We supply orbital TIG power sources to firms that build stainless process pipework and skids for food and pharmaceutical plant.
They need an enclosed weld head that clamps two tubes end to end and carries the electrode round the joint.

1. Butt-weld stainless tube of 19.05 to 76.2 mm outside diameter, in argon and without filler. The first heads are for 45 x 1.5 mm tube, which varies by 0.34 mm either way. The tube bores are purged through 6 mm push-in hose.
2. Go onto fixed pipework from the side. Each tube is clamped separately, by hand and without tools. The head then stays put, hands off, with a metre of hose hanging from it.
3. Turn the electrode at up to 4 rpm at least, several turns in one run with no unwinding, and find its start position again.
4. Carry 55 A continuously and 100 A at 40% duty. The return current comes back through the head, with no separate clamp on the work.
5. When shut, take up at most 50 mm along the tube, with no more than 25 mm of that on one side of the joint. From the tube's centre, stay within 80 mm below and in front, and 100 mm above. Overall length without hoses: 450 mm.
6. Weigh at most 3.5 kg without hoses.
7. Run from our source: 24 V for the motor, limited to 0.5 A; 5 V for signals; water at 0.45 l/min and 3 bar; argon at 12 to 18 l/min.
8. Accept our 7.6 m hose package: two 10 mm² weld cables, three 4 x 6 mm hoses and a 5 mm control cable in 25 mm corrugated conduit. A 300 N tug along the handle must not load these lines.
9. Keep the arc's ignition voltage away from the motor, the signals and the user's hand.
10. Give start, stop, gas and jog in both directions at the head.
11. We expect to order 200 a year.

# The design

The space along the tube rules this head. In 50 mm I need two clamps, a rotating electrode, its current supply and insulation between them. The second hard point is that the head goes on from the side, so whatever carries the electrode must have a gap wide enough for 76.2 mm tube.

**A ring with a piece missing**

The electrode sits in a bronze gear ring with an 80 mm mouth. At the teeth the gap takes 87° of the circle. A single drive pinion would lose the ring for 87° of every turn. I use two, 94.2° apart, so one always has teeth. The margin is 7.2°, or 2.4 teeth. Their position also has to put both gear branches in phase.

At the start position the gap faces the housing's mouth, and the 2.4 mm electrode stands nearly square to it. The tube slides in past the tip with the arc gap of 1.5 mm to spare. A magnet in the ring and a Hall switch in the housing mark that position.

A cable that winds round the tube would be the simplest way to feed current, but it must unwind after a turn or so. I let the ring slide on a fixed copper contact ring instead. Six sprung plungers press it there. Each spring has a rate of 2.0 N/mm and is shortened by 2.4 mm, so it gives 4.9 N, or 29 N in all. The plungers follow 0.8 mm of wear. While the gap passes them, three can hang free and the press falls to about 14 N. Ramps in the ring's track take them down and up again.

The same track guides the ring on PTFE shoes. One PTFE strip round the same arc would be about 200 mm long and grow 1.9 mm over 80 K. Six shoes of 32 mm grow 0.3 mm each, and each has 0.5 mm of room in its pocket.

**Fitting the stack into the width**

Ring 8 mm, contact 7 mm and its lid 1.5 mm make 16.5 mm. With 4.5 mm of insulation on one side, 4.7 mm on the other and 0.3 mm under the ring, the housing is 26 mm thick. Two 7 mm clamp sides bring it to 40 mm.

The housing is phenolic laminate, milled in two halves. Metal would need a liner everywhere, because ring, contact and pinions are all live. The clamp sides are 6061-T6, anodised but bare where current passes.

The motor cannot lie along the tube: with gearbox and encoder it is 118 mm long. It lies in the handle, and a bevel pair turns the drive through a right angle.

**Drive**

The ratio is 216 in the gearbox, 2 in the bevels and 120/34 in the spur gears, 1525 in all. A motor at 6800 rpm gives 4.46 rpm at the ring. Friction is the load: 29 N on both faces at about 50 mm radius, with a coefficient of 0.15, is 0.44 N m. The 0.5 A limit gives about 12 mN m at the motor, so 0.012 x 1525 x 0.55 = 10 N m at the ring.

At that stall one branch may carry everything: 10 N m at 60 mm is 167 N on a tooth. The two idlers are acetal, since they must part the live pinions from the rest of the train. Their teeth then see 167 / (8 x 1 x 0.39) = 54 MPa. Acetal yields at about 65 cold but under 50 at 70 °C, so a stall could ruin warm idlers: the driver must cut out at a lower torque before release. Welding loads them with about 3 MPa. Pinions and idlers run on pairs of 684 ball bearings. The input shaft is held on both sides of its bevel pinion, by a 685 bearing and by a bore in the bronze post that carries the centre gear. A laminate cartridge and an acetal coupler insulate the shaft from handle and motor.

**Clamps that forgive the tube**

Each side has a fixed plate and a jaw hinged below, with an over-centre latch on top. Separate jaws let the user hang the head on one tube and then bring up the other. Aluminium collet halves adapt the 78 mm seat to the tube, and sprung catches release them by finger.

The latch pulls 139.7 mm above the hinge and the tube lies 65.5 mm above it, so a 0.34 mm change of tube moves the hook by 0.73 mm. A solid hook would need its screw reset from tube to tube. I slit the hook so that its back works as a bow spring of about 490 N/mm. With the bow alone, 0.73 mm changes the pull by 358 N. Jaw and tube yield too, so from a setting of 400 N I estimate 165 to 670 N on 45 x 1.5 mm tube.

At 400 N the jaw presses the tube with 400 x 139.7 / 65.5 = 853 N. The line of pull passes 1.4 mm under the lever's pivot, which keeps the lever down with 0.56 N m. On stiff oversize tube the pull may reach 790 N at dead centre, and I estimate 1265 MPa in the bow. Hardened 420 stainless yields at 1360, a margin of 7%, which is too little for a part that may hold the head alone. The hook is therefore maraging steel 300, aged after milling and lacquered against rust, which gives 1900 / 1265 = 1.5 against yield. I worked out the bow with the stiffness of stainless; maraging steel is about 5% softer, so the pull changes slightly less than stated.

**Current, water and gas**

The electrode cable is screwed to a copper terminal on one coolant tube, and the tube feeds the contact ring. Return current runs through tube, collets, plates and an aluminium neck block. Toward the head, the block touches only the plates' bare rear edges and stands 0.3 mm clear of the laminate, so the laminate cannot hold that joint open.

Water runs through a channel in the contact ring. At 0.45 l/min, a 10 K rise carries off 0.0075 x 4186 x 10 = 314 W. Argon enters the gear pocket and reaches the chamber through 15 grooves under the contact ring, 19 mm² in all. Rubber cords seal the pocket above and below. A laminate insert on each jaw closes the mouth and holds a dark window.

A 1.5 mm steel rope runs beside the lines, and its eye is screwed to a boss in the handle. It breaks at 1.2 kN. Five keys sit in an insulating tray that slides into grooves of both handle shells.

**Making and assembling it**

At 200 a year I plan no moulds or dies for the main pieces. They are milled or turned from stock, and the gears are hobbed. Most inside corners suit a 2.5 mm cutter. Motor, bevels, bearings, electrode, screws, hoses and purge plugs are bought.

The contact ring is brazed to its lid and tubes and leak-tested first. Springs, plungers, shoes, ring and gears are laid into the body from one side, then input shaft and contact, and the cover closes them. Jaws, plates and latches follow. The neck block passes over the finished tubes through two windows, so no line is trapped. The coolant hoses are crimped before the motor goes in. For service the handle opens round the key tray, and the cables unplug or unscrew. The heat-shrink boots and the crimped coolant hoses have to be cut off.

**Check against the brief**

1. Tube range: met for 45 mm. The 80 mm mouth and collets per size allow the rest, but at 76.2 mm the collet's wall falls to 38.97 - 38.3 = 0.67 mm at the split, so that end is to be tested. Bought expanding plugs purge the bore.
2. Side entry and clamping without tools: met; the hook's screw is set with a key once per tube size. Staying put: head and a metre of hose ask for about 4 N m. With friction of 0.3 the collets hold 9.5 N m on the thinnest 45 mm tube. On 19.05 mm tube 0.34 mm under size they would hold only about 3 N m, so heads for that size come with a second collet set, bored 18.71 mm. It brings the pull back to 400 N and holds 4 x 853 x 0.3 x 0.00936 = 9.6 N m. The user must gauge the tube first and take this set from 0.17 mm under size, where the first set still holds about 6 N m. Once gauged, that size is met too; otherwise the hose has to be supported. The hold grows with the tube's diameter: 3 x 25.4 / 19.05 = 4.0 N m at 25.4 mm leaves no margin, 5.3 N m at 33.7 mm does. So every size below 33.7 mm gets a second set, bored 0.34 mm under size, and is gauged likewise. With only one latch shut each hold halves, to 4.7 N m on the thinnest 45 mm tube but to 3 or less on thin small tube in its first set, where a hand must stay on the head until both are shut.
3. Speed: met, 4.46 rpm, with endless turning and a home switch.
4. Current: 55 A continuously is missed, 100 A at 40% is to be tested. Collets and plates are not cooled, which limits how quickly welds can follow each other. Plates and jaws need water cooling before release. Whether 3 bar still drives 0.45 l/min through it all, and whether the water between the live contact ring and the earthed clamps holds off the ignition voltage, has to be worked out. Contact wear at the reduced press also needs a trial.
5. Room: met. 42.2 mm along the tube over the catch knobs, 18.6 mm of it on the shorter side of the joint; 71 mm below, 68 mm in front, 87 mm above; 404 mm long.
6. Mass: 2.8 kg by estimate, to be weighed.
7. Supplies: met for the motor, with 10 N m against about 0.5, and for the signals, laid out for 5 V and 50 mA. Water and gas flow are to be tested.
8. Hose package: it fits, with only 0.15 mm to spare in the conduit's bore, and the rope has a factor of four on 300 N. The swaged eye is to be pulled. That the lines stay unloaded isn't shown: the rope gives by about 300 x 7600 / (1.0 x 100 000) = 23 mm, so they need more spare length than that, and room for it.
9. Insulation: to be tested. The thin spots are behind the plunger springs and axle feet, with 1 mm of laminate to the earthed plate, round the live coolant tubes in the neck block, with 1 mm of PTFE, and at the terminal and the feed tube's end, with 0.8 mm heat-shrink boots.
10. Controls: met, five keys.
11. Volume: met with stock machining.

The hook's bow is the other point I would prove early. If it breaks while the head hangs on one tube, the head can fall, and how many closings it stands is still to be tested. Each jaw also needs a second catch, or the head a lanyard; neither is drawn yet. The model lacks the water cooling in plates and jaws, and it has collets for 45 mm tube only, so the second set for small tube is not in it.

design.py (build123d, millimetres) builds the pieces and their assembly, and ends with product, the parts list, where each made piece names the folder of its shop programs. Its other words: bodies: what moves as one, the first standing still; joins: how the copies of a body hold; joints: a tree, each at 0 in the pose drawn; flexible: thin and springy; stops: copies that meet at the end of a range; couples: gears, screws, belts and cables; springs: their two ends; cables: drawn only; order: each copy with the way it comes from, and how far; show: about six seconds of the product at work; stands: false if it is held, hung or bolted down; comes_out: pulls right out; prop: only held or worked on; yearly: how many are made in a year; spec: the ratings, loads, sizes and flows of such a product; drives: what moves each axis; tools: tool points with their payload; unit: two parts of one bought reducer or screw. Part 1 of 3:

FILE: design.py
"""Closed-chamber orbital TIG weld head for tube of 19.05 to 76.2 mm, latched on two tube stubs.

The head's pieces are built about the tube axis: X toward the nose, Y up, Z along the tube.
"""
from functools import cache
from math import acos, asin, atan2, cos, degrees, dist, hypot, pi, radians, sin, sqrt, tan

from build123d import *


# ---------------------------------------------------------------- screws and fits
PITCH = {2: 0.4, 2.5: 0.45, 3: 0.5, 4: 0.7, 5: 0.8}
CORE = {2: 1.6, 2.5: 2.05, 3: 2.5, 4: 3.3, 5: 4.2}
CLEAR = {2: 2.4, 2.5: 2.9, 3: 3.4, 4: 4.5}
COUNTERBORE = {2: 4.2, 2.5: 5, 3: 6}
CAP_HEAD = {2: (3.8, 1.5), 2.5: (4.5, 2), 3: (5.5, 2.5)}  # ISO 4762: head, key
BUTTON_HEAD = {2: (4, 1.6, 1.3), 2.5: (4.7, 1.4, 1.5), 3: (5.7, 1.65, 2), 4: (7.6, 2.2, 2.5)}  # head, height, key
SUNK_HEAD = 2.24  # ISO 10642: head over thread diameter
THREAD = {"cover": 7.5, "plate": 7, "insert": 6.5, "catch": 6.5, "neck": 7.5, "motor": 6, "lug": 7.5, "shell": 5.5, "end": 10, "board": 3.2, "rope": 6}  # depths
TIGHT, EASY = 0.02, 0.03  # reamed under and over a pin
LEAD_IN = 0.3
CORNER = 1.3  # inside corners that a 2.5 mm cutter leaves

# ---------------------------------------------------------------- head
HEAD_R, REAR_X, REAR_R = 71, -112, 24
NOSE_X, NOSE_HALF, NOSE_SLOPE_ANGLE, NOSE_BLENDS = 68, 18, 45, (12, 4)
BODY_HALF, PLATE_T = 13, 7
FACE_Z = BODY_HALF + PLATE_T
CLAMP_Z = BODY_HALF + PLATE_T / 2
EDGE_BREAK = 0.5
# Plate and jaw stand back from the tube's centre plane, the jaw further at its top, so that they close on tube at its lower limit and not on each other
SPLIT, SPLIT_TOP = 0.25, 1
PLATE_SCREWS = [(x, s * y) for x, y in ((-106.5, 38.5), (-28.5, 65)) for s in (1, -1)]
PLATE_SCREW_SINK, PLATE_SCREW_L = 3.2, 10
DOWELS, DOWEL_D, DOWEL_L, DOWEL_FLOAT = [(-37.5, 66.5), (-37.5, -66.5)], 4, 35, 0.3  # the upper one floats in a slot of each plate
HINGE, HINGE_D, HINGE_L, KNUCKLE_R, KNUCKLE_PLAY = (0, -65.5), 4, 14, 5.5, 0.2  # the pin is fast in the jaw, and runs in plate and body
HINGE_FLOOR_Z = FACE_Z - HINGE_L - 1
JAW_SWING, JAW_PLAY = 100, 0.1
SLOPE_ANGLE, HORN_SLOPE, JAW_SLOPE = 30, 1.4, 1  # lead-ins on which a sagging jaw rides up as it shuts
JAW_GROOVES, JAW_GROOVE_W, JAW_GROOVE_DEPTH, JAW_GROOVE_ANGLE = (44, 50, 56, 62), 3, 2, 66
INSERT_SCREWS, INSERT_SCREW_SINK = [(64.5, 16.5), (64.5, -16.5)], 2.8
INSERT_R, HORN_R, HORN_PLAY = 62.2, 55, 1.2
WINDOW, LENS = (20, 6), (24, 9, 1.5)

# ---------------------------------------------------------------- collets and the work
TUBE_D, TUBE_WALL, TUBE_LENGTHS = 45, 1.5, (163, 83)
COLLET_LAND_ANGLE, COLLET_RELIEF = 30, 0.2  # the bore is eased toward the split, for tube of ISO 1127 class D3 (0.34 over or under)
SEAT_R, COLLET_PLAY, COLLET_SPLIT = 39, 0.03, 0.45
TONGUE_R, TONGUE_T, TONGUE_PLAY = 41.7, 2, 0.1
COLLET_PIN, COLLET_PIN_D, COLLET_PIN_L = (4, -41.2), 3, 6
TONGUE_STOP_X, CATCH_FLAT_L = COLLET_PIN[0] + COLLET_PIN_D / 2, 2.5  # pin and catch stop the tongue equally far from the split
CATCH_X, CATCH_BORE, CATCH_D, CATCH_TIP_Y, CATCH_L, CATCH_TRAVEL = 6, 3.3, 3.2, 39.3, 13, 4
KNOB_Y, KNOB_D, KNOB_L, KNOB_SHANK, KNOB_SLOT = 48.5, 3, 3, 2, 3.2
CATCH_THREAD, CATCH_PLUG_L = 4, 5
CATCH_SPRING = dict(wire=0.35, outer=3, active_coils=16, free_length=18, fitted_length=HEAD_R - CATCH_PLUG_L - CATCH_TIP_Y - CATCH_L)

# ---------------------------------------------------------------- latches, measured from the top of the split
LEVER_PIN, HOOK_PIN, LATCH_PIN_D = (-7, 5.1), (-19.5, 4), 2.5  # the hook pulls 1.4 mm past centre
LATCH_W, LUG_W, FORK_W, LUG_R = 8, 3.5, 3.7, 2.6
FOOT_T, FOOT_X, GUSSET_X = 1.2, -33, -16.2
BASE_ANCHOR, KEEPER_ANCHOR, ANCHOR_D, ANCHOR_NECK, ANCHOR_GRIP = (-19, -7.5), (18.5, -9), 7.4, 4, 0.025
TOOTH_X, TOOTH_TOP, NOSE_GAP = 15.5, 6.3, 0.5
KEEPER_W, KEEPER_REAR, KEEPER_DECK = 6.6, (0.9, 3), [(22.5, -1.6), (18, 0)]  # flush outside, and clear of the body inside
# A ball-ended screw in the hook's nose sits in a groove across the keeper and sets the grip
GRIP_Y, GRIP_SCREW, GRIP_BALL_R, GRIP_GROOVE = 3.2, (3, 6), 1.2, 0.85
GRIP_FREE, GRIP_OUT = -2 * 360, -9 * 360  # turned back until it is out of the groove, and off its thread
GRIP_TIP_X = TOOTH_X - GRIP_GROOVE
LEVER_SWING, HOOK_SWING, FORK_END, HEEL_R = 75, 90, -28, 4.6
LEVER_TAIL = [(-10, 7.5), (-28, 6.8), (-54.5, 6.2), (-64.5, 13.2), (-66, 11.3), (-55.5, 3.8), (-34, 3.8), (FOOT_X, FOOT_T), (-26, FOOT_T), (-24, 1.5)]
HOOK_BACK = [(-21.5, 5.65), (-13.5, 15.3), (1, 16.3), (15, 13.5), (20.5, 9), (20.5, 0.6)]
HOOK_BELLY = [(TOOTH_X + NOSE_GAP, 7.2), (9, 7.6), (-7.5, 10.8)]
# A slit frees the hook's back as a bow spring, which takes up the tube's tolerance. The screw is set to a pull of 400 N on tube of nominal size:
# a good two turns past touch on small, stiff tube, two and three quarters on thin-walled. The slit is as wide as a cutter
HOOK_SLIT, SLIT_BENDS, SLIT_W = [(-16.6, 3.9), (-10.2, 12.4), (1.5, 13.1), (13.5, 10.8), (15.2, 9.5)], (4, 55, 6), 1.5
HOOK_SHOULDER_X, HOOK_EYE = -12, LATCH_PIN_D + 0.1  # the eye has room to move in hardening
HOOK_SHOULDER_R = 2  # the leg flares into the bow
HOOK_REST = -degrees(HOOK_BACK[-1][1] / (KEEPER_DECK[-1][0] - HOOK_PIN[0]))  # slack, its nose lies on the keeper's deck

# ---------------------------------------------------------------- chamber and gear train
MOUTH = 40  # half the opening: 76.2 tube passes
CHAMBER_R, PARTING_Z, FLOOR_Z, WALL_END_X = 42.5, 3.5, -10, 12
MODULE, PRESSURE_ANGLE, THINNING = 1, 20, 0.08
RING_TEETH, PINION_TEETH, IDLER_TEETH, CENTRE_TEETH = 120, 20, 42, 34
PINION_ANGLE = 47.1  # puts both branches in phase; the two pinions span more than the ring's gap
CENTRE = (-82, 0)
RING_BORE_R, RING_Z, RING_T = 45, -8, 8
RING_END_ANGLE, RING_LEAD_IN = 43.5, 0.5  # the ring ends in a tooth gap, so that its last teeth are whole
TRACK_R, TRACK_W, TRACK_DEPTH, TRACK_PLAY = 50, 7, 2.5, 0.1
RAMP_ANGLE, RAMP_L, RAMP_DEPTH = 61, 7, 1  # at each end the track's floor falls away, so that it takes the plungers down gently
# Six short shoes guide the ring. Each lies in a pocket of the body, which takes its load, sets its radius and leaves it room to grow in length
SHOE_ANGLES, SHOE_ARC, SHOE_ROOM, SHOE_GAP, LAND_Z = (80, 120, 160, 200, 240, 280), 29, 0.6, 0.2, -8.3
SHOE_W, SHOE_SCREW_ANGLE, SHOE_PLUNGER_ANGLE, GUIDE_SCREW_SINK = TRACK_W - 2 * TRACK_PLAY, -4, 8, 1
# Flat-topped cups over the springs press the ring on its contact with 29 N in all, and follow 0.8 mm of wear
PLUNGER_D, PLUNGER_BORE, PLUNGER_CROWN, PLUNGER_FLANGE, PLUNGER_SEAT_Z, PLUNGER_LIFT = 4.4, 3, 0.9, (5.2, 0.8), -10.6, 0.8
FLANGE_POCKET, SPRING_POCKET, SPRING_FLOOR_Z = 5.3, 6, -12  # the shoe alone guides its plunger: the body's pocket clears the flange wherever the shoe lies
PLUNGER_SPRING = dict(wire=0.4, outer=2.8, active_coils=8, free_length=8, fitted_length=RING_Z + TRACK_DEPTH - PLUNGER_CROWN - SPRING_FLOOR_Z)
WELD_Z, ARC_GAP, ELECTRODE_BACK_R, ELECTRODE_POINT = -2.5, 1.5, 58, 30
ELECTRODES = [(268.5, 2.4), (91.5, 1.6)]  # place on the ring, diameter
ELECTRODE_PLAY, RING_LAND_R = 0.05, 55.8
HOME_ANGLE, MAGNET, HALL, HALL_POCKET, LEAD_GROOVE = 201, (3, 2), (4, 3, 1.5), (6.5, 5, 1.7), 2.5
POCKET_PLAY, POCKET_BLEND, BAY_X, BAY_HALF = (0.6, 1, 1), 5, -101.5, 26
SEAL_OFFSET, SEAL_D, SEAL_GROOVE, SEAL_ENDS = 1.8, 1.2, (1.5, 0.95), (133, 190)
COVER_SCREWS = [(x, s * y) for x, y in ((44, 50.5), (17, 65), (-14, 66), (-68, 66.5), (-104.5, 51)) for s in (1, -1)]
COVER_SCREW_SINK, COVER_SCREW_L = 3.5, 12
GEAR_Z, GEAR_LIP, CENTRE_FACE, LIP_BORE = -9.7, 1, 8, 8
SEAT_GRIP = {"steel": 0.01, "acetal": 0.06}  # bearing seats are this much under size
SMALL_BEARING, INPUT_BEARING = (4, 9, 4, 5.6), (5, 11, 5, 6.9)  # 684 and 685: bore, outside, width, inner ring
GEAR_T = GEAR_LIP + 2 * SMALL_BEARING[2]
AXLE_D, AXLE_COLLAR, AXLE_FOOT, AXLE_TOP_Z = 3.99, 5.5, 1.8, 7
AXLE_SEATS_Z, SPACER_BORE = (FLOOR_Z - AXLE_FOOT - 0.2, AXLE_TOP_Z + 0.5), 4.1
BEVEL_MODULE, BEVEL_TEETH, BEVEL_FACE, BEVEL_SEAT, BEVEL_DOWEL = 0.8, (15, 30), 4, 13, (9.5, 2, 6)
BEVEL_BED, BEVEL_ROOM_R = 5, 13.5  # the wheel lies in a recess of the centre gear
# The centre gear runs on a greased bronze post, whose head bears the input shaft's nose: the bevel pinion is held on both sides
POST_D, POST_HEAD, POST_HEAD_Z, POST_TOP_Z, POST_ROOM = 6, 10, (GEAR_Z + GEAR_T + 0.1, 7.5), 10.3, (13, 0.2)
THRUST_SHIM = (12, POST_D + 0.05, GEAR_Z - FLOOR_Z)

# ---------------------------------------------------------------- current, coolant and gas
CONTACT_R, CONTACT_T, LID_T = 58, 7, 1.5
CONTACT_Z = RING_Z + RING_T
CHANNELS, CHANNEL_W, CHANNEL_DEPTH, CHANNEL_END, CHANNEL_PORT = (49.25, 53.75), 2.5, 5.3, 68, 160
GAS_GROOVES, GAS_GROOVE, GAS_GROOVE_SPAN = 15, (2.5, 0.5), 224
COOLANT_Y, COOLANT_D, COOLANT_BORE, COOLANT_L = 21, 5, 3, 117
PORT_X, PORT_W, SOCKET_DEPTH, PORT_END_X, BRAZE_GAP = -63, 10, 5, -50.3, 0.1
BARB = (4.2, 3, 6)  # for hose of 4 mm bore: neck, its length, the cone's length
HOSE_D, FERRULE, WELD_CABLE_D = 6, (7, 5.8, 2.5), 6.4  # a crimped ferrule squeezes the hose's wall by a fifth
SLEEVE_D, SLEEVE_L = 7, 88  # one length, slid on from the handle up to the contact ring, with no joint at the neck
GAS_PORT, GAS_THREAD_L, GAS_RELIEF, GAS_HEX, GAS_BORE = (21, -7), 10, (3.8, 1.6), (7, 18), 2.5
TERMINAL_L, TERMINAL_R, TERMINAL_EAR, TERMINAL_DROP = 10, 4, (-2, 4), 10
TERMINAL_X = PORT_X - SLEEVE_L - TERMINAL_L / 2
BOOT_X, FEED_BOOT_X, BOOT_T = (-190, -136), (-180, -135), 0.8  # each reaches 11 mm or more past live metal
WASHER = (9, 4.3, 0.5)
LUG_T, LUG_PALM, LUG_BARREL = 1.5, 8, (6.4, 11.5, 11)  # M4 eye for 10 mm2: barrel across, from, length
RETURN_LUG = (-131.5, 10)

# ---------------------------------------------------------------- drive
# Cartridge and coupler insulate the gear train from neck and motor; the skirt lines the neck block round the shaft's end
CARTRIDGE_D, CARTRIDGE_L, CARTRIDGE_LIP, SKIRT_D, SKIRT_BORE, SKIRT_X = 16, 10, 9.6, 18, 14, (-138, -115)
BEARING_X = REAR_X + CARTRIDGE_L - INPUT_BEARING[2]
SHAFT_D, SHAFT_X, PINION_BORE, PINION_HUB, PINION_PIN_X, PINION_PIN_D = 6, (-125.5, -78), 5, 9, -98.5, 2
COUPLER_X, COUPLER_D, COUPLER_L, COUPLER_BORE, COUPLER_SLOT, COUPLER_PIN = -116.5, 13, 22, (6.1, 9.5), (2.1, 6.5), (2, 12, 5)
NECK_X, NECK_BOSS_X, NECK_BOSS_HALF, NECK_BOSS_Z, NECK_PLAY = -125.5, -142, 16, -12.5, 0.05
NECK_SCREWS, NECK_SCREW_L = [(y, z) for y in (26, -26) for z in (15.4, -15.4)], 20
# The neck block seats on the two plates alone, whose bare edges pass it the weld's return current: it stands clear of body, cover and the skirt's end
NECK_RELIEF, NECK_RELIEF_HALF, SKIRT_ROOM = 0.3, BODY_HALF + 0.2, 0.15
NECK_WINDOW, NECK_WINDOW_Z = 9, (-9, PARTING_Z)  # tubes, terminal, gas nipple and the sensor's plug pass through
MOTOR_PLATE_T, MOTOR_PLATE_HALF = 3, 14
MOTOR_SCREWS, GEARBOX_PCD = [(y, z) for y in (13, -13) for z in (10.5, -10.5)], 22
MOTOR_D, GEARBOX_L, MOTOR_L, ENCODER_L, GEARBOX_PILOT, OUTPUT_L, GEARBOX_RATIO = 28, 50, 48, 20, (14, 5), 15.5, 216
MOTOR_X = NECK_BOSS_X - MOTOR_PLATE_T
TOP_SPEED = 4.46  # rpm of the ring

# ---------------------------------------------------------------- handle
HANDLE_END_X, GRIP_HALF, NECK_HALF, CAP_TOP = -336, 32.5, 38.5, 36.5
NECK_STEP, CAP_STEP, HANDLE_CORNER, HANDLE_ROUND, STEP_BLEND = (-129.5, -134.5), (-311, -315), 8, 4, 3.2
SHELL_WALL, SHELL_FLOOR, SHELL_CORNER, END_WALL = 3, 2.3, 3.2, 13
SHELL_FLOOR_Z = FACE_Z - SHELL_FLOOR
SIDE_SCREWS, TOP_SCREW_X, TOP_SCREW_Z, SHELL_SCREW_SINK = [(-121.5, 12), (-121.5, -12)], -119.5, 9.5, 1.2
CONDUIT_Y, CONDUIT_D, CONDUIT_ROOT, CONDUIT_BORE, CONDUIT_PITCH, CONDUIT_RIB = -6.5, 25, 21.4, 20, 4, 2.2
CONDUIT_STUB, CONDUIT_START, CONDUIT_BENDS, CONDUIT_LAND, CONDUIT_PLAY, CONDUIT_GRIP = 8, 3, ((40, 42), (95, 23)), 1.6, 0.3, 0.4
BUNDLE_R = 6.6  # the six lines lie slack in the conduit
# A steel rope beside them takes the hose package's pull, by a swaged eye on a boss of the far shell
ROPE_D, ROPE_Z, ROPE_BOSS, ROPE_BOSS_D, ROPE_BOSS_Z = 1.5, -9.1, (-317.5, CONDUIT_Y), 7, -10.6
EYE_T, EYE_PALM, EYE_BARREL = 1, 6.5, (2.8, 4, 5.5)
END_SCREWS, END_SCREW_SINK, END_SCREW_L = [(-329.5, CONDUIT_Y + s * 18.5) for s in (1, -1)], 4, 25
SHELL_DOWELS, SHELL_DOWEL = [(-329, 29), (-185, 28)], (2.5, 8)
DIAMOND_X, DIAMOND_DEPTH, DIAMONDS = (-185.5, -276), 0.3, ((46.5, 21), (32, 14), (15, 7))
STRIP_X, STRIP, STRIP_SINK, FILM_T = -229.5, (77, 22), 1.3, 0.5
KEY_X, KEY_PITCH, KEY_COUNT, KEY_SIZE, KEY_RISE = -232.5, 12.3, 5, 10.5, 0.6
KEY_HOLLOW = -2 * FILM_T * tan(radians(22.5))  # a key's underside is this much smaller
KEY_XS = [KEY_X + (k - (KEY_COUNT - 1) / 2) * KEY_PITCH for k in range(KEY_COUNT)]
BOARD_T, SWITCH_H, KEY_BOARD, KEY_WALL, KEY_WINDOW = 1.6, 2.5, (70, 16), (-273, -181, 24.5), (-226, 16, 9)
# Board and strip sit in an insulating tray, whose tongues slide into grooves of the shells: the handle opens round it
TRAY_PLAY, TRAY_TONGUE, TRAY_GROOVE = 0.1, (1.5, 13, 2.9), (3, 8.5)
TRAY_Y = (KEY_WALL[2], GRIP_HALF - STRIP_SINK)
KEY_GAP = 0.3  # between a key and its switch
KEY_BOARD_Y = GRIP_HALF - STRIP_SINK + KEY_RISE - KEY_GAP - SWITCH_H - BOARD_T
KEY_SCREWS = [(x, z) for x in (-251, -199) for z in (5.2, -5.2)]
JUNCTION_X, JUNCTION, JUNCTION_Z, JUNCTION_BOSS = -289, (34, 48), -14.5, 5.5
JUNCTION_SCREWS = [(JUNCTION_X + x, y) for x in (8, -4) for y in (20, -20)]
JST = {"PH": (2, 5.9, 5.5, 7.6), "GH": (1.25, 4.5, 4.25, 4.1)}  # pitch, width less the pins' span, thickness, length
SOCKET_WALL, PLUG_OUT, PLUG_GRIP = 0.6, 2, 0.01
# series, poles, middle on the junction board, and the way that the mouth faces along X (0: off the board)
SOCKETS = {"Control": ("PH", 13, (-12.2, -3), -1), "Motor": ("PH", 2, (12.2, -1), 1), "Encoder": ("GH", 4, (4.5, -10.6), 0), "Home": ("GH", 3, (13.9, -10.5), 1), "Key": ("GH", 7, (11, 10.4), 0)}

# ---------------------------------------------------------------- purge plugs, measured from the tube's end
PLUG_SEAL, PLUG_CORE_R = [(-14, 20), (-12, 21.75), (0, 21.75), (0, 23), (2, 23), (7, 19)], 17.5  # along, radius
PLUG_STEM_D, PLUG_DISC, PLUG_NUT, PLUG_WING, PLUG_FITTING, PLUG_COLLAR = 8.5, (7, 9.5, 18, 18), (18, 36, 8.5, 7.5), (16, 3.5), (65, 75.5, 86, 11), (89.5, 12, 6)


# ================================================================ geometry
def polar(r, angle, centre=(0, 0)):
    return (centre[0] + r * cos(radians(angle)), centre[1] + r * sin(radians(angle)))


def heading(a, b):
    return degrees(atan2(b[1] - a[1], b[0] - a[0]))


def meet(a, ra, b, rb):
    """Where two circles cross, left of the line from a to b."""
    d = dist(a, b)
    return polar(ra, heading(a, b) + degrees(acos((ra * ra + d * d - rb * rb) / (2 * ra * d))), a)


def centres(*teeth):
    return MODULE * sum(teeth) / 2


def meshed(a, teeth_a, turn_a, b, teeth_b):
    """The turn of the gear at b that brings it into mesh with the gear at a."""
    line = heading(a, b)
    return line + 180 - (0.5 - (line - turn_a) * teeth_a / 360) * 360 / teeth_b


PINION = polar(centres(RING_TEETH, PINION_TEETH), 180 - PINION_ANGLE)
IDLER = meet(CENTRE, centres(CENTRE_TEETH, IDLER_TEETH), PINION, centres(IDLER_TEETH, PINION_TEETH))
PINION_TURN = meshed((0, 0), RING_TEETH, 0, PINION, PINION_TEETH)
IDLER_TURN = meshed(PINION, PINION_TEETH, PINION_TURN, IDLER, IDLER_TEETH)
CENTRE_TURN = round(meshed(IDLER, IDLER_TEETH, IDLER_TURN, CENTRE, CENTRE_TEETH) * CENTRE_TEETH / 180) * 180 / CENTRE_TEETH
AXLES = [(PINION[0], PINION[1]), (PINION[0], -PINION[1]), (IDLER[0], IDLER[1]), (IDLER[0], -IDLER[1])]
HOME = polar(RING_LAND_R, HOME_ANGLE)
GUIDE_SCREWS = [polar(TRACK_R, a + SHOE_SCREW_ANGLE) for a in SHOE_ANGLES]
PLUNGERS = [polar(TRACK_R, a + SHOE_PLUNGER_ANGLE) for a in SHOE_ANGLES]
JAW_EDGE = [(SPLIT_TOP, HEAD_R), (SPLIT, HINGE[1])]
EASED_CENTRE = (COLLET_RELIEF / cos(radians(COLLET_LAND_ANGLE)), 0)
HORN_EDGE = [(9, MOUTH), (HORN_R, MOUTH)]
INSERT_ARCS = [((0, 0), INSERT_R), *(((HINGE[0], y), HORN_R + HORN_PLAY) for y in (HINGE[1], -HINGE[1]))]
GEARBOX_SCREWS = [polar(GEARBOX_PCD / 2, a) for a in (45, 135, 225, 315)]
ALONG_HANDLE = Plane(origin=(0, 0, PARTING_Z), x_dir=(0, 1, 0), z_dir=(1, 0, 0))  # the drive's axis


# ================================================================ features
def cylinders(points, d, start, end, plane=Plane.XY, mode=Mode.SUBTRACT):
    """Holes, or with Mode.ADD bosses, from start to end along the plane's normal."""
    with Locations(*[plane.location * Location((*p, (start + end) / 2)) for p in points]):
        Cylinder(d / 2, abs(end - start), mode=mode)


def tapped(points, size, face, depth, plane=Plane.XY):
    """Blind threads from face to face + depth, with the core hole two pitches deeper."""
    cylinders(points, size, face, face + depth, plane)
    cylinders(points, CORE[size], face, face + depth + 2 * PITCH[size] * (1 if depth > 0 else -1), plane)


def countersinks(points, size, face, way, plane=Plane.XY, sink=0):
    """90 degree seats for ISO 10642 heads, open toward way (1 or -1); the heads lie sink under the face."""
    r = SUNK_HEAD * size / 2 + sink
    with Locations(*[plane.location * Location((*p, face - way * r / 2)) for p in points]):
        Cone(*((0, r) if way > 0 else (r, 0)), r, mode=Mode.SUBTRACT)


def lead_ins(points, d, face, way):
    """Chamfers at the mouths of holes that open toward way."""
    countersinks(points, 0, face, way, sink=d / 2 + LEAD_IN)


def layer(sketch, start, end, mode=Mode.ADD, plane=Plane.XY):
    extrude(plane.offset(start).location * sketch, amount=end - start, dir=plane.z_dir, mode=mode)


def nearest(sketch, points):
    return [sketch.vertices().sort_by_distance((*p, 0))[0] for p in points]


def outline(points, radii=()):
    """A polygon whose corners have these radii, in turn."""
    with BuildSketch() as sketch:
        with BuildLine():
            Polyline(*points, close=True)
        make_face()
        for point, r in zip(points, radii):
            if r:
                fillet(nearest(sketch, [point]), r)
    return sketch.sketch


def panel(x0, x1, y0, y1, r=0):
    return outline([(x0, y0), (x1, y0), (x1, y1), (x0, y1)], [r] * 4)


def wrapped(circles):
    """The outline of a taut band round these (centre, radius), clockwise."""
    pairs = list(zip(circles, circles[1:] + circles[:1]))
    ways = [heading(a, b) + degrees(acos((ra - rb) / dist(a, b))) for (a, ra), (b, rb) in pairs]
    with BuildSketch() as sketch:
        with BuildLine():
            for k, ((a, ra), (b, rb)) in enumerate(pairs):
                RadiusArc(polar(ra, ways[k - 1], a), polar(ra, ways[k], a), ra)
                Line(polar(ra, ways[k], a), polar(rb, ways[k], b))
        make_face()
    return sketch.sketch


def turned(points):
    """A half section of (radius, z) points, ready to revolve about Z."""
    return Plane.XZ.location * outline(points)


def slope(start, end, face, way, width):
    """A lead-in along a straight edge of a face that looks toward way (1 or -1); the metal lies left of the edge."""
    fall = tan(radians(SLOPE_ANGLE))
    across = Plane(origin=(*start, face), x_dir=(*polar(1, heading(start, end) + 90), 0), z_dir=(*polar(1, heading(start, end)), 0))
    layer(outline([(2 * width, way * width * fall), (-width, way * width * fall), (-width, -2 * way * width * fall)]), 0, dist(start, end), Mode.SUBTRACT, across)


def round_slope(centre, r, face, way, width):
    """The same along an arc: the metal lies outside it, or with a negative width inside. Returns what is cut away."""
    fall = way * abs(width) * tan(radians(SLOPE_ANGLE))
    with BuildPart() as part:
        revolve(turned([(r + 2 * width, face + fall), (r - width, face + fall), (r - width, face - 2 * fall)]))
    return Location(centre) * part.part


def bush(d, bore, length, edge=0):
    with BuildPart() as part:
        cylinders([(0, 0)], d, 0, length, mode=Mode.ADD)
        if edge:
            chamfer(part.edges().filter_by(GeomType.CIRCLE), edge)
        if bore:
            cylinders([(0, 0)], bore, 0, length)
    return part.part


def flank(r, pitch_r, module):
    """Half the angle that an involute tooth takes up at radius r."""
    base, involute = pitch_r * cos(radians(PRESSURE_ANGLE)), lambda a: tan(a) - a
    return degrees((pi * module / 2 - THINNING) / (2 * pitch_r) + involute(radians(PRESSURE_ANGLE)) - involute(acos(base / max(r, base))))


def gear_outline(teeth):
    pitch_r = MODULE * teeth / 2
    root, tip = pitch_r - 1.25 * MODULE, pitch_r + MODULE
    low = max(root, pitch_r * cos(radians(PRESSURE_ANGLE)))
    point = lambda r, side, tooth=0: polar(r, 360 * tooth / teeth + side * flank(r, pitch_r, MODULE))
    with BuildLine() as tooth:
        for side in (-1, 1):
            ThreePointArc(point(low, side), point(pitch_r, side), point(tip, side))
            if low > root:
                Line(point(root, side), point(low, side))
        ThreePointArc(point(tip, -1), point(tip, 0), point(tip, 1))
        Line(point(root, 1), point(root, -1, 1))
    with BuildSketch() as sketch:
        make_face([edge.rotate(Axis.Z, 360 * k / teeth) for k in range(teeth) for edge in tooth.edges()])
    return sketch.sketch


def horseshoe(inner, outer):
    with BuildSketch() as sketch:
        Circle(outer)
        Circle(inner, mode=Mode.SUBTRACT)
        add(panel(0, HEAD_R, -MOUTH, MOUTH), mode=Mode.SUBTRACT)
    return sketch.sketch


@cache
def head_outline():
    shoulder = polar(HEAD_R, NOSE_SLOPE_ANGLE)
    with BuildSketch() as sketch:
        with BuildLine():
            Polyline((REAR_X, 0), (REAR_X, HEAD_R), (0, HEAD_R))
            RadiusArc((0, HEAD_R), shoulder, HEAD_R)
            Polyline(shoulder, (NOSE_X, NOSE_HALF), (NOSE_X, 0))
            mirror(about=Plane.XZ)
        make_face()
        for (x, y), r in (((REAR_X, HEAD_R), REAR_R), (shoulder, NOSE_BLENDS[0]), ((NOSE_X, NOSE_HALF), NOSE_BLENDS[1])):
            fillet(nearest(sketch, [(x, y), (x, -y)]), r)
    return sketch.sketch


# ================================================================ insulating body
def pocket_arcs(grow, ends):
    """The gear pocket's upper wall, grown outward: (start, middle, end) of each arc round ring, pinion and idler."""
    wheels = [(c, MODULE * (teeth + 2) / 2 + play + grow) for c, teeth, play in zip(((0, 0), PINION, IDLER), (RING_TEETH, PINION_TEETH, IDLER_TEETH), POCKET_PLAY)]
    blend = POCKET_BLEND - grow
    blends = [meet(b, rb + blend, a, ra + blend) for (a, ra), (b, rb) in zip(wheels, wheels[1:])]
    angles = [180 - ends[0], *(heading(wheels[k + j][0], blends[k]) % 360 for k in (0, 1) for j in (0, 1)), ends[1]]
    arcs = [[polar(r, a, c) for a in (angles[2 * k], (angles[2 * k] + angles[2 * k + 1]) / 2, angles[2 * k + 1])] for k, (c, r) in enumerate(wheels)]
    for k in (1, 0):
        a, b = arcs[k][2], arcs[k + 1][0]
        arcs.insert(k + 1, [a, polar(blend, heading(blends[k], ((a[0] + b[0]) / 2, (a[1] + b[1]) / 2)), blends[k]), b])
    return arcs


def body_outline():
    """The head's outline with its mouth; the horns end on arcs that let the jaw inserts swing past."""
    with BuildSketch() as horns:
        add(panel(0, HEAD_R, -MOUTH, MOUTH))
        add(panel(MOUTH, HEAD_R, -HEAD_R, HEAD_R))
        with Locations(HINGE, (HINGE[0], -HINGE[1])):
            Circle(HORN_R, mode=Mode.SUBTRACT)
    with BuildSketch() as sketch:
        add(head_outline())
        Circle(CHAMBER_R, mode=Mode.SUBTRACT)
        add(panel(0, HEAD_R, -MOUTH, MOUTH), mode=Mode.SUBTRACT)
        add(horns.sketch, mode=Mode.SUBTRACT)
    return sketch.sketch


def inner_wall(r):
    with BuildSketch() as sketch:
        Circle(r)
        add(panel(WALL_END_X, HEAD_R, -HEAD_R, HEAD_R), mode=Mode.SUBTRACT)
    return sketch.sketch


def drive_grooves(coolant_from):
    cylinders([(0, 0)], CARTRIDGE_D, REAR_X, BAY_X + 1, ALONG_HANDLE)
    cylinders([(COOLANT_Y, 0), (-COOLANT_Y, 0)], SLEEVE_D, REAR_X, coolant_from, ALONG_HANDLE)


def horn_slopes(side):
    """Lead-ins for the jaw on both horns: along the mouth, and round the tip."""
    slope(*HORN_EDGE, side * BODY_HALF, side, HORN_SLOPE)
    slope(*((x, -y) for x, y in HORN_EDGE[::-1]), side * BODY_HALF, side, HORN_SLOPE)
    for y in (HINGE[1], -HINGE[1]):
        with BuildPart() as tip:
            add(round_slope((HINGE[0], y), HORN_R, side * BODY_HALF, side, -HORN_SLOPE))
            layer(panel(MOUTH, HEAD_R, -HEAD_R, HEAD_R), -FACE_Z, FACE_Z, Mode.INTERSECT)
        add(tip.part, mode=Mode.SUBTRACT)


def shoe_outline(width, arc, angle=0):
    with BuildSketch() as sketch:
        SlotArc(Edge.make_three_point_arc(*(polar(TRACK_R, angle + k * arc / 2) for k in (-1, 0, 1))), width)
    return sketch.sketch


def gear_pocket(arcs):
    """Within these arcs, the bay of the bevel gears and their mirror image."""
    with BuildSketch() as sketch:
        with BuildLine():
            for arc in arcs:
                ThreePointArc(*arc)
            Line(arcs[-1][2], (IDLER[0], 0))
            mirror(about=Plane.XZ)
        make_face()
        add(panel(BAY_X, IDLER[0], -BAY_HALF, BAY_HALF, SHELL_CORNER))
    return sketch.sketch


def make_body():
    arcs = pocket_arcs(0, (180, 270))
    pinion_r = dist(PINION, arcs[2][0])
    land = [polar(hypot(*PINION) - pinion_r, 180 - k * PINION_ANGLE / 2) for k in range(3)]  # the ring's pocket is shallower than the gears'
    with BuildSketch() as seal_grooves:
        for arc in pocket_arcs(SEAL_OFFSET, SEAL_ENDS):
            SlotArc(Edge.make_three_point_arc(*arc), SEAL_GROOVE[0])
        mirror(about=Plane.XZ)
    with BuildSketch() as sensor_bed:
        with Locations(HOME):
            RectangleRounded(*HALL_POCKET[:2], CORNER)
        add(panel(REAR_X, HOME[0], HOME[1] - LEAD_GROOVE / 2, HOME[1] + LEAD_GROOVE / 2))
    with BuildPart() as part:
        layer(body_outline(), -BODY_HALF, PARTING_Z)
        layer(gear_pocket(arcs), LAND_Z, PARTING_Z, Mode.SUBTRACT)
        layer(gear_pocket([land, [land[2], arcs[2][1], arcs[2][2]], *arcs[3:]]), FLOOR_Z, LAND_Z, Mode.SUBTRACT)
        for angle in SHOE_ANGLES:
            layer(shoe_outline(SHOE_W + EASY, SHOE_ARC + SHOE_ROOM, angle), FLOOR_Z, LAND_Z, Mode.SUBTRACT)
        layer(seal_grooves.sketch, PARTING_Z - SEAL_GROOVE[1], PARTING_Z, Mode.SUBTRACT)
        layer(sensor_bed.sketch, -BODY_HALF, -BODY_HALF + HALL_POCKET[2], Mode.SUBTRACT)
        drive_grooves(BAY_X + SHELL_CORNER)
        horn_slopes(-1)
        cylinders([*AXLES, CENTRE], SMALL_BEARING[0], AXLE_SEATS_Z[0], FLOOR_Z)
        cylinders(PLUNGERS, SPRING_POCKET, SPRING_FLOOR_Z, FLOOR_Z)
        cylinders(GUIDE_SCREWS, CLEAR[2], -BODY_HALF, FLOOR_Z)
        countersinks(GUIDE_SCREWS, 2, -BODY_HALF, -1, sink=GUIDE_SCREW_SINK)
        cylinders(DOWELS, DOWEL_D + EASY, -BODY_HALF, PARTING_Z)
        cylinders([HINGE], HINGE_D + EASY, -BODY_HALF, -HINGE_FLOOR_Z)
        lead_ins([HINGE], HINGE_D, -BODY_HALF, -1)
        tapped(COVER_SCREWS, 2.5, PARTING_Z, -THREAD["cover"])
        tapped(PLATE_SCREWS, 3, -BODY_HALF, THREAD["plate"])
        cylinders([GAS_PORT], 5, REAR_X, BAY_X + 1, Plane.YZ)
    return part.part


def make_cover():
    (wide, play), seat = POST_ROOM, SMALL_BEARING[0]
    with BuildSketch() as bed:
        Circle(CONTACT_R + 0.1)
        for side in (1, -1):
            add(panel(PORT_X - 3, -CHAMBER_R, side * COOLANT_Y - PORT_W, side * COOLANT_Y + PORT_W, SHELL_CORNER))
        add(inner_wall(RING_BORE_R - 0.1), mode=Mode.SUBTRACT)
    with BuildPart() as part:
        layer(body_outline(), PARTING_Z, BODY_HALF)
        layer(bed.sketch, PARTING_Z, CONTACT_Z + CONTACT_T + LID_T, Mode.SUBTRACT)
        layer(panel(BAY_X, CENTRE[0] - POST_HEAD / 2, -10, 10, SHELL_CORNER), PARTING_Z, PARTING_Z + CARTRIDGE_D / 2, Mode.SUBTRACT)
        layer(panel(BAY_X + 5, CENTRE[0] + wide / 2, -wide / 2, wide / 2, SHELL_CORNER), PARTING_Z, POST_HEAD_Z[1] + play, Mode.SUBTRACT)
        drive_grooves(PORT_X)
        horn_slopes(1)
        cylinders(AXLES, seat + EASY, PARTING_Z, AXLE_SEATS_Z[1])
        cylinders([CENTRE], seat + EASY, PARTING_Z, POST_TOP_Z + 0.5)
        cylinders(DOWELS, DOWEL_D + EASY, PARTING_Z, BODY_HALF)
        cylinders([HINGE], HINGE_D + EASY, HINGE_FLOOR_Z, BODY_HALF)
        lead_ins(AXLES, seat, PARTING_Z, -1)
        lead_ins([CENTRE], seat, POST_HEAD_Z[1] + play, -1)
        lead_ins(DOWELS, DOWEL_D, PARTING_Z, -1)
        lead_ins([HINGE], HINGE_D, BODY_HALF, 1)
        cylinders(COVER_SCREWS, CLEAR[2.5], PARTING_Z, BODY_HALF)
        cylinders(COVER_SCREWS, COUNTERBORE[2.5], BODY_HALF - COVER_SCREW_SINK, BODY_HALF)
        cylinders(PLATE_SCREWS, 3, PARTING_Z, BODY_HALF)
    return part.part


def make_seal_cord():
    with BuildPart() as part:
        with BuildLine() as path:
            for arc in pocket_arcs(SEAL_OFFSET, SEAL_ENDS):
                ThreePointArc(*arc)
        line = path.wires()[0]
        with BuildSketch(Plane(origin=line @ 0, z_dir=line % 0)):
            Circle(SEAL_D / 2)
        sweep(path=line)
    return part.part


# ================================================================ clamp sides
def anchor(at, grow=0, top=FOOT_T / 2):
    """The neck and bulb that key a latch base or keeper into its plate."""
    with BuildSketch() as sketch:
        with Locations(at):
            Circle(ANCHOR_D / 2 + grow)
        add(panel(at[0] - ANCHOR_NECK / 2 - grow, at[0] + ANCHOR_NECK / 2 + grow, at[1], top))
        waist = at[1] + sqrt(ANCHOR_D**2 - ANCHOR_NECK**2) / 2
        fillet(nearest(sketch, [(at[0] + s * ANCHOR_NECK / 2, waist) for s in (1, -1)]), CORNER + 0.1 - grow)
    return sketch.sketch


def anchor_roots(at, top):
    """Where the anchor's neck meets the plate's edge, which is top(x) high."""
    return [(x, top(x)) for x in (at[0] - ANCHOR_NECK / 2, at[0] + ANCHOR_NECK / 2)]


def clamp_outline(way, lug):
    """Plate (way -1) or jaw (way 1), at the level of its own hinge lug or of the other's."""
    root = (way * SPLIT, HINGE[1] + KNUCKLE_R)
    with BuildSketch() as sketch:
        add(head_outline())
        if way < 0:
            add(panel(-SPLIT, -REAR_X, -2 * HEAD_R, 2 * HEAD_R), mode=Mode.SUBTRACT)
        else:
            add(outline([(SPLIT_TOP, 2 * HEAD_R), *JAW_EDGE, (SPLIT, -2 * HEAD_R), (REAR_X, -2 * HEAD_R), (REAR_X, 2 * HEAD_R)]), mode=Mode.SUBTRACT)
        Circle(SEAT_R, mode=Mode.SUBTRACT)
        if lug:
            with Locations(HINGE):
                Circle(KNUCKLE_R - 0.01)
            fillet(nearest(sketch, [root]), CORNER)
        else:
            # the relief's straight edge is the open jaw's stop
            if way < 0:
                rim = polar(HEAD_R - KNUCKLE_R, 90 - JAW_SWING, HINGE)
                corner = (rim[0] - sqrt(HEAD_R**2 - (HEAD_R + rim[1]) ** 2), -HEAD_R)
            else:
                corner = (KNUCKLE_R * tan(radians(JAW_SWING / 2)) + JAW_PLAY, -HEAD_R)
            with Locations(HINGE):
                Circle(KNUCKLE_R + KNUCKLE_PLAY, mode=Mode.SUBTRACT)
            touch = polar(KNUCKLE_R + KNUCKLE_PLAY, -90 + way * (JAW_SWING - 5), HINGE)
            add(outline([HINGE, touch, corner, (0, -HEAD_R - 1)]), mode=Mode.SUBTRACT)
            fillet(nearest(sketch, [root]), CORNER + KNUCKLE_PLAY)
        at = BASE_ANCHOR if way < 0 else KEEPER_ANCHOR
        add(Location((0, HEAD_R)) * anchor(at), mode=Mode.SUBTRACT)
        fillet(nearest(sketch, anchor_roots(at, lambda x: sqrt(HEAD_R**2 - max(x, 0) ** 2))), CORNER)
    return sketch.sketch


def rim_break():
    """What the chamfer takes off the outer face's rim."""
    with BuildPart() as slab:
        layer(head_outline(), FACE_Z - 2 * EDGE_BREAK, FACE_Z)
        chamfer(slab.edges().group_by(Axis.Z)[-1], EDGE_BREAK)
    with BuildPart() as part:
        layer(panel(2 * REAR_X, 2 * NOSE_X, -2 * HEAD_R, 2 * HEAD_R), FACE_Z - EDGE_BREAK, FACE_Z + 1)
        add(slab.part, mode=Mode.SUBTRACT)
    return part.part


def collet_seat(way):
    """Groove for the collet's tongue, hole for its pin, bore and slot for its catch."""
    cylinders([(0, 0)], 2 * (TONGUE_R + TONGUE_PLAY), CLAMP_Z - (TONGUE_T + TONGUE_PLAY) / 2, CLAMP_Z + (TONGUE_T + TONGUE_PLAY) / 2)
    cylinders([(way * COLLET_PIN[0], COLLET_PIN[1])], COLLET_PIN_D - TIGHT, BODY_HALF, FACE_Z)
    cylinders([(way * CATCH_X, CLAMP_Z)], CATCH_BORE, -HEAD_R, -SEAT_R + 2, Plane.XZ)
    cylinders([(way * CATCH_X, CLAMP_Z)], CATCH_THREAD, -HEAD_R, -HEAD_R + THREAD["catch"], Plane.XZ)
    with BuildSketch() as slot:
        with Locations((way * CATCH_X, KNOB_Y + CATCH_TRAVEL / 2)):
            SlotOverall(CATCH_TRAVEL + KNOB_D, KNOB_SLOT, rotation=90)
    layer(slot.sketch, CLAMP_Z, FACE_Z, Mode.SUBTRACT)


@cache
def make_near_plate():
    with BuildSketch() as slot:
        with Locations(DOWELS[0]):
            SlotCenterToCenter(DOWEL_FLOAT, DOWEL_D + EASY, rotation=90)
    with BuildPart() as part:
        layer(clamp_outline(-1, False), BODY_HALF, CLAMP_Z)
        layer(clamp_outline(-1, True), CLAMP_Z, FACE_Z)
        add(rim_break(), mode=Mode.SUBTRACT)
        collet_seat(-1)
        cylinders([HINGE], HINGE_D + EASY, CLAMP_Z, FACE_Z)
        cylinders(DOWELS[1:], DOWEL_D + EASY, BODY_HALF, FACE_Z)
        layer(slot.sketch, BODY_HALF, FACE_Z, Mode.SUBTRACT)
        lead_ins(DOWELS[1:], DOWEL_D, BODY_HALF, -1)
        cylinders(PLATE_SCREWS, CLEAR[3], BODY_HALF, FACE_Z)
        cylinders(PLATE_SCREWS, COUNTERBORE[3], FACE_Z - PLATE_SCREW_SINK, FACE_Z)
        tapped([p for p in NECK_SCREWS if p[1] > 0], 2.5, REAR_X, THREAD["neck"], Plane.YZ)
    return part.part


@cache
def make_near_jaw():
    with BuildSketch() as grooves:
        for r in JAW_GROOVES:
            SlotArc(Edge.make_three_point_arc(polar(r, -JAW_GROOVE_ANGLE), (r, 0), polar(r, JAW_GROOVE_ANGLE)), JAW_GROOVE_W)
    with BuildPart() as part:
        layer(clamp_outline(1, True), BODY_HALF + JAW_PLAY, CLAMP_Z - JAW_PLAY)
        layer(clamp_outline(1, False), CLAMP_Z - JAW_PLAY, FACE_Z)
        add(rim_break(), mode=Mode.SUBTRACT)
        layer(grooves.sketch, FACE_Z - JAW_GROOVE_DEPTH, FACE_Z, Mode.SUBTRACT)
        collet_seat(1)
        slope(JAW_EDGE[0], polar(HEAD_R, heading(*JAW_EDGE), JAW_EDGE[0]), BODY_HALF + JAW_PLAY, -1, JAW_SLOPE)
        cylinders([HINGE], HINGE_D - TIGHT, BODY_HALF, CLAMP_Z)
        cylinders(INSERT_SCREWS, CLEAR[2], BODY_HALF, FACE_Z)
        cylinders(INSERT_SCREWS, COUNTERBORE[2], FACE_Z - INSERT_SCREW_SINK, FACE_Z)
    return part.part


def mirrored(piece):
    with BuildPart() as part:
        add(piece)
        mirror(about=Plane.XY, mode=Mode.REPLACE)
    return part.part


def make_far_plate():
    return mirrored(make_near_plate())


def make_far_jaw():
    return mirrored(make_near_jaw())


def make_jaw_insert():
    with BuildSketch() as sketch:
        add(head_outline())
        add(panel(REAR_X, MOUTH, -HEAD_R, HEAD_R), mode=Mode.SUBTRACT)
        for centre, r in INSERT_ARCS:
            with Locations(centre):
                Circle(r, mode=Mode.SUBTRACT)
    middle = (BODY_HALF + 2 * JAW_PLAY) / 2
    with BuildPart() as part:
        layer(sketch.sketch, JAW_PLAY, BODY_HALF + JAW_PLAY)
        for centre, r in INSERT_ARCS:  # lead-ins, for the other jaw's insert
            add(round_slope(centre, r, JAW_PLAY, -1, JAW_SLOPE), mode=Mode.SUBTRACT)
        with BuildSketch(Plane.YZ.offset(NOSE_X)):
            with Locations((0, middle)):
                RectangleRounded(*WINDOW, 2)
        extrude(amount=-10, mode=Mode.SUBTRACT)
        with BuildSketch(Plane.YZ.offset(NOSE_X)):
            with Locations((0, middle)):
                RectangleRounded(LENS[0] + 0.2, LENS[1] + 0.2, 2.1)
        extrude(amount=-LENS[2], mode=Mode.SUBTRACT)
        tapped(INSERT_SCREWS, 2, BODY_HALF + JAW_PLAY, -THREAD["insert"])
    return part.part


def make_lens():
    with BuildPart() as part:
        with BuildSketch():
            RectangleRounded(*LENS[:2], 2)
        extrude(amount=LENS[2])
    return part.part


def make_collet():
    """Half a collet, the same on both faces and at both ends. The bore grips tube of TUBE_D."""
    half = PLATE_T / 2 - JAW_PLAY
    with BuildPart() as part:
        cylinders([(0, 0)], 2 * (SEAT_R - COLLET_PLAY), -half, half, mode=Mode.ADD)
        cylinders([(0, 0)], 2 * TONGUE_R, -TONGUE_T / 2, TONGUE_T / 2, mode=Mode.ADD)
        cylinders([EASED_CENTRE], TUBE_D + 2 * COLLET_RELIEF, -half, half)
        chamfer(part.edges().filter_by(GeomType.CIRCLE).sort_by(SortBy.RADIUS)[:2], LEAD_IN)
        cylinders([(0, 0)], TUBE_D, -half, half)
        layer(panel(-COLLET_SPLIT, HEAD_R, -HEAD_R, HEAD_R), -half, half, Mode.SUBTRACT)
        with BuildSketch() as notches:  # the tongue ends at the catch above and at the pin below
            add(panel(-TONGUE_STOP_X - COLLET_PLAY, 0, -HEAD_R, HEAD_R))
            Circle(SEAT_R - COLLET_PLAY, mode=Mode.SUBTRACT)
        layer(notches.sketch, -half, half, Mode.SUBTRACT)
    return part.part


def make_catch():
    with BuildPart() as part:
        add(bush(CATCH_D, 0, CATCH_L, LEAD_IN))
        layer(panel(-CATCH_D, CATCH_D, TONGUE_STOP_X - CATCH_X, CATCH_D), 0, CATCH_FLAT_L, Mode.SUBTRACT)  # the flat stops the collet's tongue
        cylinders([(0, KNOB_Y - CATCH_TIP_Y)], KNOB_SHANK + EASY, -CATCH_D, CATCH_D, Plane.YZ)
    return part.part


def make_catch_knob():
    r, s = KNOB_D / 2, KNOB_SHANK / 2
    with BuildPart() as part:
        revolve(turned([(0, -3), (s - 0.2, -3), (s, -2.8), (s, 0), (r, 0), (r, KNOB_L - 0.4), (r - 0.4, KNOB_L), (0, KNOB_L)]))
    return part.part


def make_catch_spring():
    return bush(CATCH_SPRING["outer"], CATCH_SPRING["outer"] - 2 * CATCH_SPRING["wire"], CATCH_SPRING["fitted_length"])


# ================================================================ latches
def make_latch_base():
    with BuildSketch() as foot:
        add(panel(FOOT_X, -2 * SPLIT, 0, FOOT_T))
        add(anchor(BASE_ANCHOR, ANCHOR_GRIP))
        fillet(nearest(foot, anchor_roots(BASE_ANCHOR, lambda x: 0)), CORNER)
    with BuildSketch() as lug:
        with Locations(LEVER_PIN):
            Circle(LUG_R)
        add(panel(LEVER_PIN[0] - LUG_R, LEVER_PIN[0] + LUG_R, FOOT_T / 2, LEVER_PIN[1]))
        add(outline([(GUSSET_X, FOOT_T), (LEVER_PIN[0], FOOT_T), LEVER_PIN, polar(LUG_R, 125, LEVER_PIN)]))
        add(panel(FOOT_X, -2 * SPLIT, 0, FOOT_T))
        fillet(nearest(lug, [(LEVER_PIN[0] + LUG_R, FOOT_T), (GUSSET_X, FOOT_T)]), CORNER)
    with BuildPart() as part:
        layer(foot.sketch, -PLATE_T / 2, PLATE_T / 2)
        layer(lug.sketch, -LUG_W / 2, LUG_W / 2)
        cylinders([LEVER_PIN], LATCH_PIN_D + EASY, -LUG_W, LUG_W)
    return part.part

def make_keeper():
    rim = lambda x: sqrt(HEAD_R**2 - x * x) - HEAD_R
    (rear, _), (end, low) = KEEPER_REAR, KEEPER_DECK[0]
    deck = [(rear, -5), (end, -5), *KEEPER_DECK, (TOOTH_X, 0), (TOOTH_X, TOOTH_TOP), (8, TOOTH_TOP), KEEPER_REAR]
    with BuildSketch() as sketch:
        add(outline(deck, [0, 0, 1, 0, CORNER, CORNER + 0.1, 3, 1]))
        with Locations((0, -HEAD_R)):
            Circle(HEAD_R, mode=Mode.SUBTRACT)
        add(anchor(KEEPER_ANCHOR, ANCHOR_GRIP, low))
        fillet(nearest(sketch, anchor_roots(KEEPER_ANCHOR, rim)), CORNER)
        with Locations((GRIP_TIP_X + CORNER, GRIP_Y)):
            Circle(CORNER, mode=Mode.SUBTRACT)
    with BuildPart() as part:
        layer(sketch.sketch, -KEEPER_W / 2, KEEPER_W / 2)
    return part.part


def make_lever():
    nose_r, drop = LEVER_PIN[1] - LEVER_TAIL[-1][1], LEVER_PIN[1] - FOOT_T
    heel = polar(HEEL_R, LEVER_SWING - degrees(asin(drop / HEEL_R)), LEVER_PIN)  # meets the base when the lever is up
    with BuildSketch() as sketch:
        with BuildLine():
            Polyline(polar(nose_r, -30, LEVER_PIN), heel, (LEVER_PIN[0] + LUG_R, LEVER_TAIL[0][1]), *LEVER_TAIL, polar(nose_r, -90, LEVER_PIN))
            RadiusArc(polar(nose_r, -90, LEVER_PIN), polar(nose_r, -30, LEVER_PIN), -nose_r)
        make_face()
        for k, r in ((2, 4), (3, 0.8), (4, 0.8), (5, 6), (6, CORNER)):
            fillet(nearest(sketch, [LEVER_TAIL[k]]), r)
    with BuildPart() as part:
        layer(sketch.sketch, -LATCH_W / 2, LATCH_W / 2)
        layer(panel(FORK_END, 5, -FORK_W / 2, FORK_W / 2, 1.6), -10, 0, Mode.SUBTRACT, Plane.XZ)
        cylinders([LEVER_PIN, HOOK_PIN], LATCH_PIN_D - TIGHT, -LATCH_W, LATCH_W)
    return part.part


def hook_slit():
    with BuildLine() as line:
        FilletPolyline(*HOOK_SLIT, radius=SLIT_BENDS)
    return line.wires()[0]


def make_hook():
    """Drawn unstrained, with its screw just touching the keeper"""
    (inside, _), (outside, bottom), (tail, _) = HOOK_BELLY[0], HOOK_BACK[-1], HOOK_BELLY[-1]
    points = [*HOOK_BACK, (inside, bottom), *HOOK_BELLY, (tail, HOOK_SLIT[1][1]), *HOOK_SLIT[1::-1]]
    with BuildSketch() as sketch:
        add(outline(points, [0, 8, 60, 9, 4, 1, CORNER + 0.1, CORNER, 6, 0.5, 0, SLIT_BENDS[0]]))
        SlotArc(hook_slit(), SLIT_W, mode=Mode.SUBTRACT)
        with Locations(HOOK_PIN):
            Circle(LUG_R + 0.05)
        fillet(nearest(sketch, [polar(LUG_R, 20, HOOK_PIN)]), CORNER)
    with BuildSketch() as plan:  # the narrow leg goes into the lever's fork
        add(panel(FORK_END, HOOK_SHOULDER_X, -LUG_W / 2, LUG_W / 2))
        add(panel(HOOK_SHOULDER_X, outside + 1, -LATCH_W, LATCH_W))
        fillet(nearest(plan, [(HOOK_SHOULDER_X, side * LUG_W / 2) for side in (1, -1)]), HOOK_SHOULDER_R)
    with BuildPart() as part:
        layer(sketch.sketch, -LATCH_W / 2, LATCH_W / 2)
        layer(plan.sketch, -HEAD_R, 0, Mode.INTERSECT, Plane.XZ)
        cylinders([HOOK_PIN], HOOK_EYE, -LUG_W, LUG_W)
        cylinders([(GRIP_Y, 0)], GRIP_SCREW[0], inside, outside, Plane.YZ)
    return part.part


def make_grip_screw():
    (d, length), r = GRIP_SCREW, GRIP_BALL_R
    with BuildPart() as part:
        revolve(turned([(0, r - length), (r, r - length), (d / 2, d / 2 - length), (d / 2, 0), (0, 0)]))
        with Locations((0, 0, r - length)):
            Sphere(r)
        key_socket(d / 2, 0, 2)
    return part.part


# ================================================================ ring, guide and contact
def radial(angle):
    """A plane whose normal runs outward at that angle, in the plane of the weld."""
    return Plane(origin=(0, 0, WELD_Z), x_dir=(0, 0, 1), z_dir=(*polar(1, angle), 0))


def ramp_plane(side):
    """At the middle of a ramp in the track: x runs along the track, away from the mouth, and y along the tube."""
    along_track = polar(1, side * (RAMP_ANGLE + 90))
    return Plane(origin=(*polar(TRACK_R, side * RAMP_ANGLE), RING_Z + TRACK_DEPTH), x_dir=(*along_track, 0), z_dir=(along_track[1], -along_track[0], 0))


def make_gear_ring():
    e = RING_LEAD_IN
    ends = [(MOUTH + e, RING_Z), (MOUTH, RING_Z + e), (MOUTH, CONTACT_Z - e), (MOUTH + e, CONTACT_Z)]
    with BuildSketch() as track:
        Circle(TRACK_R + TRACK_W / 2)
        Circle(TRACK_R - TRACK_W / 2, mode=Mode.SUBTRACT)
    with BuildPart() as ramps:
        for side in (1, -1):
            layer(outline([(RAMP_L / 2, 0), (-RAMP_L / 2, RAMP_DEPTH), (-3 * RAMP_L, RAMP_DEPTH), (-3 * RAMP_L, 0)]), -2 * TRACK_W, 2 * TRACK_W, plane=ramp_plane(side))
        layer(track.sketch, RING_Z, CONTACT_Z, Mode.INTERSECT)
    with BuildPart() as part:
        layer(gear_outline(RING_TEETH), RING_Z, CONTACT_Z)
        cylinders([(0, 0)], 2 * RING_BORE_R, RING_Z, CONTACT_Z)
        layer(outline([*ends, *((-y, z) for y, z in ends[::-1])]), 0, HEAD_R, Mode.SUBTRACT, Plane.YZ)
        layer(outline([(0, 0), polar(2 * HEAD_R, -RING_END_ANGLE), polar(2 * HEAD_R, RING_END_ANGLE)]), RING_Z, CONTACT_Z, Mode.SUBTRACT)
        layer(track.sketch, RING_Z, RING_Z + TRACK_DEPTH, Mode.SUBTRACT)
        add(ramps.part, mode=Mode.SUBTRACT)
        for angle, d in ELECTRODES:
            cylinders([(0, 0)], d + ELECTRODE_PLAY, CHAMBER_R, HEAD_R, radial(angle))
            cylinders([polar(RING_LAND_R, angle)], 3, RING_Z, CONTACT_Z)
        cylinders([HOME], MAGNET[0] + 0.1, RING_Z, RING_Z + MAGNET[1])
    return part.part


def make_electrode():
    r, length = ELECTRODES[0][1] / 2, ELECTRODE_BACK_R - TUBE_D / 2 - ARC_GAP
    with BuildPart() as part:
        revolve(turned([(0, 0), (0.1, 0), (r, r / tan(radians(ELECTRODE_POINT / 2))), (r, length), (0, length)]))
    return part.part


def make_guide_shoe():
    """Built about the tube's axis. Its round ends lead the ring's track back on."""
    top, plunger = RING_Z + TRACK_DEPTH - SHOE_GAP, [polar(TRACK_R, SHOE_PLUNGER_ANGLE)]
    with BuildPart() as part:
        layer(shoe_outline(SHOE_W, SHOE_ARC), FLOOR_Z, top)
        cylinders([polar(TRACK_R, SHOE_SCREW_ANGLE)], 2, FLOOR_Z, top)
        cylinders(plunger, PLUNGER_D + 0.1, FLOOR_Z, top)
        cylinders(plunger, FLANGE_POCKET, FLOOR_Z, PLUNGER_SEAT_Z + PLUNGER_FLANGE[1] + PLUNGER_LIFT)
    return part.part


def make_plunger():
    r, b, (flange, t), top, e = PLUNGER_D / 2, PLUNGER_BORE / 2, PLUNGER_FLANGE, RING_Z + TRACK_DEPTH - PLUNGER_SEAT_Z, LEAD_IN
    with BuildPart() as part:
        revolve(turned([(b, 0), (flange / 2, 0), (flange / 2, t), (r, t), (r, top - e), (r - e, top), (0, top), (0, top - PLUNGER_CROWN), (b, top - PLUNGER_CROWN)]))
    return part.part


def make_plunger_spring():
    return bush(PLUNGER_SPRING["outer"], PLUNGER_SPRING["outer"] - 2 * PLUNGER_SPRING["wire"], PLUNGER_SPRING["fitted_length"])


def contact_outline():
    with BuildSketch() as sketch:
        add(horseshoe(RING_BORE_R, CONTACT_R))
        for side in (1, -1):
            add(panel(PORT_X, -RING_BORE_R - 2, side * COOLANT_Y - PORT_W / 2, side * COOLANT_Y + PORT_W / 2))
        roots = [(-sqrt(CONTACT_R**2 - y * y), s * y) for y in (COOLANT_Y - PORT_W / 2, COOLANT_Y + PORT_W / 2) for s in (1, -1)]
        fillet(nearest(sketch, roots), 3.2)
        fillet(nearest(sketch, [(sqrt(CONTACT_R**2 - MOUTH**2), s * MOUTH) for s in (1, -1)]), 0.8)
    return sketch.sketch
